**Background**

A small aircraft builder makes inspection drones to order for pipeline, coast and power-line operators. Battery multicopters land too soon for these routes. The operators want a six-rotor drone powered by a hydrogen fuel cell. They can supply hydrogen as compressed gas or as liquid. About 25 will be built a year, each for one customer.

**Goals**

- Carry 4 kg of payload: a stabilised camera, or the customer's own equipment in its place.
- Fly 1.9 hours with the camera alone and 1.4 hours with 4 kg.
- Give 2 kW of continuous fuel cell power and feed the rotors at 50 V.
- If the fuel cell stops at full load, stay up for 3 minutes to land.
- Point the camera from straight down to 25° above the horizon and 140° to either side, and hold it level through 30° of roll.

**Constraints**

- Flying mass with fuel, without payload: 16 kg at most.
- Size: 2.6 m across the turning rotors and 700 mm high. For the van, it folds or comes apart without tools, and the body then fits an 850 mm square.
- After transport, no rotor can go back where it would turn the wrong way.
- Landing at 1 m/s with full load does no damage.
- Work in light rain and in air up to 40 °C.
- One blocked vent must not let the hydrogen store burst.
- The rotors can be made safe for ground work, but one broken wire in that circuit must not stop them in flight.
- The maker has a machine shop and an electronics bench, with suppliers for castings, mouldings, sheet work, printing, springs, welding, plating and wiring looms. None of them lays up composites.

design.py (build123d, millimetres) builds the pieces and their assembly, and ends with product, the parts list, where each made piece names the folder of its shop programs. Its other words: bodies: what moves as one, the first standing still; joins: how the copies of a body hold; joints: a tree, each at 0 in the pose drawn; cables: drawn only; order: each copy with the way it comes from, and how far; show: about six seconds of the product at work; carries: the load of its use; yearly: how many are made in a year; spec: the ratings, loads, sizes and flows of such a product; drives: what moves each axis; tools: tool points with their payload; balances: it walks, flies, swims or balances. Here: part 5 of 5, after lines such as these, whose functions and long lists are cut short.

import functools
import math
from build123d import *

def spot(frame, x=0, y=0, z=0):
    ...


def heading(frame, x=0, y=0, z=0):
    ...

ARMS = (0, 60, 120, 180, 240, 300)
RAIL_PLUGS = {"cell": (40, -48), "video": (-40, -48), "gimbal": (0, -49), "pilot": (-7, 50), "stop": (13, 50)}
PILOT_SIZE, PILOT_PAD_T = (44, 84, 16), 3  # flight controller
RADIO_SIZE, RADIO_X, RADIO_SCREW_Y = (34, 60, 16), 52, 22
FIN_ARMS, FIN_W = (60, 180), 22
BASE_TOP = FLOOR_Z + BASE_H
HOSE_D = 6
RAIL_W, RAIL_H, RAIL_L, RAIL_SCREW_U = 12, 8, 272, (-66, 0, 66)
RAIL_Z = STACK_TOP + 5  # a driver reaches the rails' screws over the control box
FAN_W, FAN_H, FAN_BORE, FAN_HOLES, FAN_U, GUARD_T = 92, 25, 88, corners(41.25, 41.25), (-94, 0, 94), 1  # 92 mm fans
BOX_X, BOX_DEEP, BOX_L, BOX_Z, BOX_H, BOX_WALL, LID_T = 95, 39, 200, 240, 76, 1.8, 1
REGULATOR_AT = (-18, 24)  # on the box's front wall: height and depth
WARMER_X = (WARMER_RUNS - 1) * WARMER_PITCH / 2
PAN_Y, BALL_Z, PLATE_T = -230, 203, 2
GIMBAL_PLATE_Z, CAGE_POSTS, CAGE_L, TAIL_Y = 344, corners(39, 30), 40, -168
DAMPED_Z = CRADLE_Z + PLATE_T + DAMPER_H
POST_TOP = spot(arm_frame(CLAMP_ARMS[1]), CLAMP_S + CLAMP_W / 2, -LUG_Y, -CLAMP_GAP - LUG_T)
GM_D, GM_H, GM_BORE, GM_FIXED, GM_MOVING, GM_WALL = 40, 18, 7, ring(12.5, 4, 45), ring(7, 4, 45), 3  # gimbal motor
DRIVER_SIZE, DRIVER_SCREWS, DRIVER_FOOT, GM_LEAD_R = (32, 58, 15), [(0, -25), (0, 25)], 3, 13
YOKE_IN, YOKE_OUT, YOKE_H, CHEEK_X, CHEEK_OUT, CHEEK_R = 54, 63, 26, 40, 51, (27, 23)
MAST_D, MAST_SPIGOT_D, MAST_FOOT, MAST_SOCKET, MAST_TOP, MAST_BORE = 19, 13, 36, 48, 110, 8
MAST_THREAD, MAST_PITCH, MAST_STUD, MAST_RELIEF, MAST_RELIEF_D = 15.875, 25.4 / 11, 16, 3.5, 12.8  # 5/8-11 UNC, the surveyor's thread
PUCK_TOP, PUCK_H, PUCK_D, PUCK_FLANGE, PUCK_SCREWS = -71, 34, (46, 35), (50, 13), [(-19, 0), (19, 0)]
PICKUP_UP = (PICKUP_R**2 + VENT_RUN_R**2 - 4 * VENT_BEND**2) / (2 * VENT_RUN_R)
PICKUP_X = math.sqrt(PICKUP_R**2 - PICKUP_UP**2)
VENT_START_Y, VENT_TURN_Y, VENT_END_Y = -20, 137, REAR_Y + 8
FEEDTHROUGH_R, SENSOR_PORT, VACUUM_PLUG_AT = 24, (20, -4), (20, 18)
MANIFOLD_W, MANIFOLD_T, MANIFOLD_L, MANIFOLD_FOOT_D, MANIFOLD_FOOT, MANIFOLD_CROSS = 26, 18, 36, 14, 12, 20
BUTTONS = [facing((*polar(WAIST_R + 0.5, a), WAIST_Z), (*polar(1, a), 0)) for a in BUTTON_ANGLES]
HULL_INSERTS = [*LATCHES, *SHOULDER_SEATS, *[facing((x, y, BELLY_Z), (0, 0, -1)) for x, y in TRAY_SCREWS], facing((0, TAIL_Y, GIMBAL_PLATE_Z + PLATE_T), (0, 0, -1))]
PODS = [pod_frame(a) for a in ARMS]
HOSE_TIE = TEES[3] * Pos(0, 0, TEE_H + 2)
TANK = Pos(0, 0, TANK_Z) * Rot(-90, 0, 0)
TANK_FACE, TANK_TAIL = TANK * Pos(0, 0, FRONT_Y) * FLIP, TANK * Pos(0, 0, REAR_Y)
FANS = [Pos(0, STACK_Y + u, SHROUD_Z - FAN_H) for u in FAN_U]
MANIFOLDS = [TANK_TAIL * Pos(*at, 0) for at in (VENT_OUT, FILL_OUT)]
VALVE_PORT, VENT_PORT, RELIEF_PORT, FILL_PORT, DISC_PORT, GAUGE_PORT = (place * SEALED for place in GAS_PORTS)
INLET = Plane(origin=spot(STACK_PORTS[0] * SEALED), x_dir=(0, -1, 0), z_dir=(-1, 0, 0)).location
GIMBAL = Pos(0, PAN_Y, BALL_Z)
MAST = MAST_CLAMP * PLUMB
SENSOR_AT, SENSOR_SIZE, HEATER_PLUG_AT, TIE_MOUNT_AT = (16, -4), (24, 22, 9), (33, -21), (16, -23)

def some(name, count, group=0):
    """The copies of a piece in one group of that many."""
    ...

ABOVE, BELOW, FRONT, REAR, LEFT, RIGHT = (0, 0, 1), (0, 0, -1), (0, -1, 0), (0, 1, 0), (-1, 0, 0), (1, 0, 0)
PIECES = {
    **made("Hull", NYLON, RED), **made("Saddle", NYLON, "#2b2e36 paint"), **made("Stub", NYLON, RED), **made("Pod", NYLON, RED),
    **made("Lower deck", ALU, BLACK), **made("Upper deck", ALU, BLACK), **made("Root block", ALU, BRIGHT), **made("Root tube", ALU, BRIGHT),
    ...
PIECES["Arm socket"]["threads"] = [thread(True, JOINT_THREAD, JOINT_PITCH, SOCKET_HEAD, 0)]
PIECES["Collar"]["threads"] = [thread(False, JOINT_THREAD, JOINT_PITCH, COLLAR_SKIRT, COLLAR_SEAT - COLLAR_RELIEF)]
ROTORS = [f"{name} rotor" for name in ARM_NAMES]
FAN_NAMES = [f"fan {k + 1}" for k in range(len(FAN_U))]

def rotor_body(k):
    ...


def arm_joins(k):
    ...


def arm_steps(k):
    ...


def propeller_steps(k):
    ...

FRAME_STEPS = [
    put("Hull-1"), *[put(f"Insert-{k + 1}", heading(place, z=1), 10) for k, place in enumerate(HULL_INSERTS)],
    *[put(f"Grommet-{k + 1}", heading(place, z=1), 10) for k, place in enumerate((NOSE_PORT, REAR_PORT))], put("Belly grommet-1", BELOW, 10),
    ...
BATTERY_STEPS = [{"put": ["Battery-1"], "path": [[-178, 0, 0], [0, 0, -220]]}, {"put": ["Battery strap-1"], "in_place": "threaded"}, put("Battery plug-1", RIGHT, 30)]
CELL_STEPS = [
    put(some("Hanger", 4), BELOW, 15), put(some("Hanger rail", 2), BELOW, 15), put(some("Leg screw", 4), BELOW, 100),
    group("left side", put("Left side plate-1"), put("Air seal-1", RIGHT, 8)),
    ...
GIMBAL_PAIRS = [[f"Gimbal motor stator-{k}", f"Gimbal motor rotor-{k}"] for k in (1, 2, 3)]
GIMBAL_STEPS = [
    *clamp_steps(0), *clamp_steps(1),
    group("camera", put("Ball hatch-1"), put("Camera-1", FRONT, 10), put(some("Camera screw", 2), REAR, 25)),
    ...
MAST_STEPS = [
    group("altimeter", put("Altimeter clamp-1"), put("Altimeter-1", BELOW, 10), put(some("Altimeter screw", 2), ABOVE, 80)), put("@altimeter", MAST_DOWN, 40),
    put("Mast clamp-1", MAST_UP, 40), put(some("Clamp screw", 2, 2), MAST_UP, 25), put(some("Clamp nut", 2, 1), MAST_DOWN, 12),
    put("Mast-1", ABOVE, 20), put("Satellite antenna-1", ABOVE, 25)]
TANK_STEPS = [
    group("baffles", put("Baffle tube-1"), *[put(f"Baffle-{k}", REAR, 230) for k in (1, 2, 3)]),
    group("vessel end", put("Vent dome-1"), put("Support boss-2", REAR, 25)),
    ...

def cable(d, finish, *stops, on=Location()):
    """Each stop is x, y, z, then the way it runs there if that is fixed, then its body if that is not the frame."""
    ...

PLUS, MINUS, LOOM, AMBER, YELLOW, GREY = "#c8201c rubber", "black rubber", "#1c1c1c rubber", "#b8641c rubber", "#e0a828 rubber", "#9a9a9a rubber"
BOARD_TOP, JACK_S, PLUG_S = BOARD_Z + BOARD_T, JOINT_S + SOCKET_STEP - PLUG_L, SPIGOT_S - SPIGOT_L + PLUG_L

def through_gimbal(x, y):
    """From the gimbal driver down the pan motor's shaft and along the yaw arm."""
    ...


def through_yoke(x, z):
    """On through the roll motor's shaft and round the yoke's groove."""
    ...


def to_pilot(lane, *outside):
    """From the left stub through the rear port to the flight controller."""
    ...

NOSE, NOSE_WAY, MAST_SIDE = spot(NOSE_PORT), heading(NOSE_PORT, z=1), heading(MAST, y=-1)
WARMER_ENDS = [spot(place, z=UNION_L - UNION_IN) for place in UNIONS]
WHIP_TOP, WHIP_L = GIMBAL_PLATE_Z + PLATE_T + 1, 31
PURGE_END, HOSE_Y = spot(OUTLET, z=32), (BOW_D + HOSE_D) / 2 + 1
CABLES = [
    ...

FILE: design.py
    # on the tank's face: heater and sensor leads from the feedthrough, and the spare length of their loom in a coil
    *[cable(2, AMBER, (dr / 2, FEEDTHROUGH_R, 9, ABOVE), (-11 - dr, 15, 14), (-11 - dr, -10, 6), (4, -22 - dr, 6.5), (HEATER_PLUG_AT[0] - 7.5, HEATER_PLUG_AT[1] - dr, 5, RIGHT), on=TANK_FACE)
      for dr in (-2.2, 2.2)],
    *[cable(1.5, finish, (dr, FEEDTHROUGH_R + 2, 9, ABOVE), (10 + dr, 27, 16), (SENSOR_AT[0] + 2 * dr, SENSOR_AT[1] + SENSOR_SIZE[1] / 2, 5, FRONT), on=TANK_FACE)
      for finish, dr in ((PLUS, 0.5), ("white rubber", 2.2))],
    *[cable(2, finish, (*start, 3, way), (39 + dr, 2, 4), (24, 30 + dr, 3), (-2, 38 + dr, 3), (-17 - dr, 16, 3), (-16 - dr, -14, 2), (TIE_MOUNT_AT[0] - 7, TIE_MOUNT_AT[1] - 3 - dr / 2, 2, RIGHT), on=TANK_FACE)
      for finish, start, way, dr in ((YELLOW, (36, -16), REAR, 0), (AMBER, (39, -16), REAR, 2.4), (YELLOW, (SENSOR_AT[0] + SENSOR_SIZE[0] / 2, -10), (1, 1, 0), -2.4))],
    # avionics
    cable(4, LOOM, (*RAIL_PLUGS["pilot"], BOARD_TOP, ABOVE), (-2, 72, 408), (2, 72, 420), (4, PILOT_SIZE[1] / 2, 428, FRONT)),
    cable(2.5, LOOM, (*spot(BUTTONS[0], z=-19), heading(BUTTONS[0], z=-1)), (13, 105, 398), (13, 68, 400, FRONT), (*RAIL_PLUGS["stop"], BOARD_TOP, BELOW)),
    cable(2.5, LOOM, (*spot(BUTTONS[1], z=-19), heading(BUTTONS[1], z=-1)), (-8, 122, 421), (14, 70, 428), (14, PILOT_SIZE[1] / 2, 426, FRONT)),
    cable(2.5, LOOM, (12, -PILOT_SIZE[1] / 2, 426, FRONT), (32, -58, 425, RIGHT), (RADIO_X, -RADIO_SIZE[1] / 2, 424, REAR)),
    cable(2.5, LOOM, (*RAIL_PLUGS["video"], BOARD_TOP, ABOVE), (-70, -52, 413), (-RADIO_X - 8, -RADIO_SIZE[1] / 2, 426, REAR)),
    to_pilot(1.2, (*spot(MAST, z=MAST_TOP + MAST_STUD + 2), BELOW), (*spot(MAST, 0, 1.5, MAST_FOOT + 4), BELOW), (*spot(MAST, 0, -7, MAST_FOOT - 3.5), MAST_SIDE),
             (*spot(MAST, 0, -18, MAST_FOOT - 3.5), MAST_SIDE), (-250, 62, 418)),
    to_pilot(-1.2, (*spot(MAST, z=PUCK_TOP), ABOVE), (*spot(MAST, 0, 2, PUCK_TOP + 18), ABOVE), (*spot(MAST, 0, -10, PUCK_TOP + 28), MAST_SIDE), (-250, 62, 376)),
    # gimbal
    cable(2.5, LOOM, (*RAIL_PLUGS["gimbal"], BOARD_TOP, ABOVE), (1.5, -75, 398, FRONT), (1.5, *NOSE[1:], NOSE_WAY), (20, -208, 362), (25, -222, 340, BELOW), (DRIVER_SIZE[0] / 2, PAN_Y + 6, 330, LEFT)),
    cable(2.5, GREY, (-RADIO_X + 6, -RADIO_SIZE[1] / 2, 424, FRONT), (-10, -118, 420), (-1.5, *NOSE[1:], NOSE_WAY), (-20, -206, 368), (-25, -222, 340, BELOW), (-DRIVER_SIZE[0] / 2, PAN_Y + 6, 330, RIGHT)),
    # the video radio's second antenna: a thin coaxial lead along the gimbal plate, whose last quarter wave hangs from the plate's left end
    cable(1.4, LOOM, (-RADIO_X + 12, -RADIO_SIZE[1] / 2, 424, FRONT), (-4, -118, 420), (0, NOSE[1], NOSE[2] - 2.2, NOSE_WAY), (0, -196, 360, BELOW), (-14, -200, WHIP_TOP, LEFT),
          (-33, -209, WHIP_TOP), (-52, PAN_Y + 8, WHIP_TOP, LEFT), (-POST_TOP[0] - 2, PAN_Y + 8, WHIP_TOP, LEFT), (-POST_TOP[0] - 7, PAN_Y + 8, GIMBAL_PLATE_Z - 2, BELOW),
          (-POST_TOP[0] - 4, PAN_Y + 8, GIMBAL_PLATE_Z - WHIP_L, BELOW)),
    # two looms to each motor, for its phases and its encoder, and two to the camera, for its supply and its video
    *[cable(1.2, LOOM, (DRIVER_SIZE[0] / 2, y - 4, 126, RIGHT), (35, y - 2, 119, BELOW), (28, y, 112.5, LEFT), (GM_D / 2, y, 112.5, LEFT), on=GIMBAL) for y in (-0.7, 0.7)],
    *[cable(1, LOOM, *through_gimbal(x, 1.6), (x, 79.5, GM_D / 2, BELOW, "yaw arm"), on=GIMBAL) for x in (-0.6, 0.6)],
    *[cable(1, LOOM, *through_gimbal(x, -1), *through_yoke(x, -x), (46, 19, -x, FRONT, "yoke"), (CHEEK_X, GM_LEAD_R, -x, LEFT, "yoke"), on=GIMBAL) for x in (-1.6, -0.55)],
    *[cable(1, GREY, *through_gimbal(x, -1), *through_yoke(x, -x), (47, 7, -x, FRONT, "yoke"), (CHEEK_X, 0, -x, LEFT, "yoke"), (15.5, 0, -x, LEFT, "ball"), on=GIMBAL) for x in (0.55, 1.6)],
    # hydrogen: a corrugated steel hose takes the cold gas to the warming tube, polyamide hoses take it on above 0 C to regulator and stack,
    # and the purge ends in the open air at the right rear leg. The ground station fills and vents through the two couplings, with the craft switched off.
    cable(HOSE_D, "stainless steel", (*spot(VALVE_PORT, z=42), REAR), (8, 292, 535, BELOW), (-30, 268, 400), (-WARMER_X, 244, 220, BELOW), (*WARMER_ENDS[0], FRONT)),
    cable(HOSE_D, "clear", (*WARMER_ENDS[1], REAR), (56, 233, 165, BELOW), (51, 212, 145, FRONT), (51, -112, 145, FRONT), (66, -140, 162), (108, -140, 200),
          (BOX_X + REGULATOR_AT[1], -BOX_L / 2 - 12, BOX_Z + REGULATOR_AT[0], REAR)),
    cable(HOSE_D, LOOM, (BOX_X + REGULATOR_AT[1], -78, BOX_Z + REGULATOR_AT[0] + 11, ABOVE), (BOX_X + REGULATOR_AT[1], -78, 282, ABOVE), (134, -104, 312, FRONT), (136, -132, 270, BELOW),
          (90, -152, 180), (0, -150, 160), (-78, -142, 176), (*spot(INLET, 0, -15, 12), ABOVE)),
    cable(HOSE_D, LOOM, (*PURGE_END, RIGHT), (178, 140, 216), (240, 130, 186), (287, 120, 137), (314, 111, 84), *[(*spot(HOSE_TIE, 0, HOSE_Y, z), heading(HOSE_TIE, z=-1)) for z in (3, -7)])]

BALL_CENTRE = [0, PAN_Y, BALL_Z]
SPIN = {name: 1440 * (-1) ** k for k, name in enumerate(ROTORS)} | dict.fromkeys(FAN_NAMES, 1440)


def running(turns, **gimbal):
    return {**{name: angle * turns for name, angle in SPIN.items()}, **gimbal}


product = {
    "name": "Liquid-hydrogen fuel cell hexacopter",
    "yearly": 25,
    "balances": True,
    "pieces": PIECES,
    "bodies": {
        "frame": ["Hull-1"],
        **{name: rotor_body(k) for k, name in enumerate(ROTORS)},
        **{name: [f"Fan rotor-{k + 1}"] for k, name in enumerate(FAN_NAMES)},
        "yaw arm": ["Yaw arm-1", "Gimbal motor rotor-1", "Gimbal motor stator-2", "Gimbal cap-1", *some("Cap screw", 2), *some("Rotor screw", 4), *some("Stator screw", 4, 1)],
        "yoke": ["Yoke-1", "Gimbal motor rotor-2", "Gimbal motor stator-3", "Gimbal cap-2", "Gimbal cap-3", "Idler axle-1", "Tilt stop pin-1", "Idler bearing inner ring-1",
                 *some("Cap screw", 2, 1), *some("Cap screw", 2, 2), *some("Rotor screw", 4, 1), *some("Stator screw", 4, 2), *some("Axle screw", 4)],
        "ball": ["Ball-1", "Gimbal motor rotor-3", "Idler bearing outer ring-1", "Lens ring-1", "Window-1", "Ball hatch-1", "Camera-1",
                 *some("Rotor screw", 4, 2), *some("Hatch screw", 2), *some("Camera screw", 2)]},
    "joins": [
        *[join for k in range(6) for join in arm_joins(k)],
        *[[copy, "Hull-1", "press"] for copy in some("Insert", len(HULL_INSERTS))], *[[copy, "Hull-1", "snap"] for copy in (*some("Grommet", 2), "Belly grommet-1")],
        *[[copy, "Control lid-1", "snap"] for copy in some("Lid grommet", 3)],
        *[[copy, "Lower deck-1", "press"] for copy in (*some("Standoff", 4), *some("Deck nut", 4))], ["Damping pad-1", "Upper deck-1", "glue"], ["Flight controller-1", "Damping pad-1", "glue"],
        *[[f"Blade antenna-{k + 1}", f"Pod cover-{ARMS.index(a) + 1}", "glue"] for k, a in enumerate(FIN_ARMS)],
        *[[copy, f"Root block-{k % 6 + 1}", "press"] for k, copy in enumerate(some("Dowel", 12))], ["Feed fuse-1", "Root block-1", "glue"], ["Current sensor-1", "Hull-1", "glue"],
        *[[copy, "Battery tray-1", "glue"] for copy in (*some("Battery pad", 4), *some("Stop pad", 2))], *[["Battery strap-1", other, "tie"] for other in ("Battery tray-1", "Battery-1")],
        ["Air seal-1", "Left side plate-1", "glue"], ["Air seal-2", "Right side plate-1", "glue"], ["Hose tie-1", "Bow-4", "tie"],
        # the unions' nuts swage their ferrules onto the tube
        *[[copy, "Warming tube-1", "crimp"] for copy in ("Union-1", "Relief tee-1")],
        *[[copy, plate, "glue"] for copy, plate in zip(some("Terminal boot", 4), ("End plate-2", "Middle plate-1", "Middle plate-1", "End plate-1"))],
        *[[copy, f"Skid-{k + 1}", "glue"] for k in (0, 1) for copy in (*some("Skid tee", 2, k), *some("Foot ring", 4, k), *some("Foot", 2, k))],
        *[[copy, f"Skid-{k + 1}", "press"] for k in (0, 1) for copy in some("Skid plug", 2, k)],
        *[[copy, "Right side plate-1", "press"] for copy in some("Clinch nut", 4)],
        *[[copy, "Damped plate-1", "press"] for copy in (*some("Clinch nut", 2, 2), "Cable bush-1")],
        *[[copy, plate, "snap"] for copy in some("Damper", 4) for plate in ("Cradle plate-1", "Damped plate-1")],
        ["Idler bearing outer ring-1", "Ball-1", "glue"], ["Idler bearing inner ring-1", "Idler axle-1", "press"], ["Lens ring-1", "Ball-1", "glue"], ["Window-1", "Lens ring-1", "glue"],
        ["Tilt stop pin-1", "Yoke-1", "glue"], ["Mast-1", "Mast clamp-1", "glue"],
        # TIG welds under argon, with a chill clamp on the rear cap: only titanium stands between hydrogen, vacuum and air, up to the ports
        *[[a, b, "weld"] for a, b in (("Support boss-1", "Vessel dome-1"), ("Heater boss-1", "Vessel dome-1"), ("Baffle tube-1", "Support boss-1"), ("Vessel barrel-1", "Vessel dome-1"),
                                      ("Support boss-2", "Vent dome-1"), ("Vent dome-1", "Vessel barrel-1"), ("Vent coil-1", "Vent dome-1"), ("Fill tube-1", "Vent dome-1"),
                                      ("Front cap-1", "Jacket dome-1"), ("Rear cap-1", "Jacket dome-2"), ("Jacket dome-1", "Jacket barrel-1"), ("Jacket dome-2", "Jacket barrel-1"),
                                      ("Vent coil-1", "Rear cap-1"), ("Fill tube-1", "Rear cap-1"), ("Manifold-1", "Rear cap-1"), ("Manifold-2", "Rear cap-1"))],
        *[[copy, "Baffle tube-1", "weld"] for copy in some("Baffle", 3)],
        # cryogenic epoxy; none of these seals
        ["Heater-1", "Heater boss-1", "glue"], ["Support tube-1", "Support boss-1", "glue"], ["Support tube-2", "Support boss-2", "glue"], ["Getter-1", "Support boss-1", "glue"],
        ["Inner foil-1", "Vessel barrel-1", "glue"], ["Outer foil-1", "Vent coil-1", "glue"],
        *[[copy, "Front cap-1", "glue"] for copy in ("Heater plug-1", "Tie mount-1")], ["Tank band-1", "Jacket barrel-1", "glue"],
        *[[copy, "Saddle-1", "glue"] for copy in some("Cradle pad", 2)],
        *[[copy, other, "tie"] for copy in some("Strap", 2) for other in ("Saddle-1", "Jacket barrel-1")]],
    "joints": [
        *[{"name": name, "type": "hinge", "on": "frame", "moves": name, "at": spot(place, z=BASE_TOP), "axis": heading(place, z=1)} for name, place in zip(ROTORS, PODS)],
        *[{"name": name, "type": "hinge", "on": "frame", "moves": name, "at": spot(place, z=FAN_H / 2), "axis": [0, 0, 1]} for name, place in zip(FAN_NAMES, FANS)],
        {"name": "pan", "type": "hinge", "on": "frame", "moves": "yaw arm", "at": [0, PAN_Y, DAMPED_Z - GM_H / 2], "axis": [0, 0, 1], "range": [-160, 160]},
        {"name": "roll", "type": "hinge", "on": "yaw arm", "moves": "yoke", "at": [0, PAN_Y + YOKE_OUT + GM_H / 2, BALL_Z], "axis": [0, 1, 0], "range": [-40, 40]},
        {"name": "tilt", "type": "hinge", "on": "yoke", "moves": "ball", "at": BALL_CENTRE, "axis": [-1, 0, 0], "range": [-90, 30]}],
    "drives": [
        # 100 rpm/V is 0.095 N m/A: 1.4 N m at 15 A, 2.5 N m at 26 A in the windings, 3300 rpm
        *[{"joint": name, "by": [f"Stator-{k + 1}", f"Magnet ring-{k + 1}"], "rated": 1.4, "peak": 2.5, "speed": 19800, "brake": False} for k, name in enumerate(ROTORS)],
        # 5500 rpm: together 0.07 m3/s at 90 Pa, which carries off 2 kW with a rise of 25 K
        *[{"joint": name, "by": [f"Fan frame-{k + 1}", f"Fan rotor-{k + 1}"], "rated": 0.012, "peak": 0.02, "speed": 33000, "brake": False} for k, name in enumerate(FAN_NAMES)],
        *[{"joint": name, "by": pair, "rated": 0.1, "peak": 0.2, "speed": 90, "brake": False} for name, pair in zip(("pan", "roll", "tilt"), GIMBAL_PAIRS)]],
    "cables": CABLES,
    "order": [*FRAME_STEPS, *CELL_STEPS, *GIMBAL_STEPS, *MAST_STEPS, *[step for k in range(6) for step in arm_steps(k)],
              *[step for k in range(6) for step in propeller_steps(k)], *TANK_STEPS, *BATTERY_STEPS],
    "show": [{"move": running(0.5, tilt=0), "seconds": 1, "steady": True}, {"move": running(1.5, pan=-100, tilt=-45), "seconds": 1.5, "steady": True},
             {"move": running(3, pan=100, roll=25, tilt=-85), "seconds": 2, "steady": True}, {"move": running(3.75, pan=30, roll=-25, tilt=20), "seconds": 1, "steady": True},
             {"move": running(4.25, pan=0, roll=0, tilt=0), "seconds": 0.8, "steady": True}],
    "carries": [{"on": ["Hanger rail-1", "Hanger rail-2"], "newtons": 40}],  # the whole 4 kg payload, on the rails' four M4 threads in place of the gimbal
    "tools": [{"on": "Hanger rail-1", "at": [0, 0, RAIL_Z + RAIL_H / 2], "payload_kg": 4}],
    # Filled to 78 %, the 3.6 litres hold 0.2 kg of hydrogen, or 3.2 kWh from the stacks: 1.9 hours with the gimbal alone, and 1.6 hours at 20 kg, which takes all of the 2 kW.
    "spec": {"grams": 16000, "volts": 50, "watts": 2000, "run_hours": 1.9, "hot": {"Heater-1": 40},
             "loads": [{"in": "Vessel barrel-1", "bar": 3.5}, {"on": "Motor base-1", "newtons": 82, "way": heading(PODS[0], z=1)}],
             "flows": [{"of": "hydrogen", "bar": 3, "in": spot(TANK, s * PICKUP_X, -PICKUP_UP, VENT_START_Y + 4), "out": spot(manifold, z=MANIFOLD_CROSS), "bore": 3}
                       for s, manifold in zip((1, -1), MANIFOLDS)]},
}
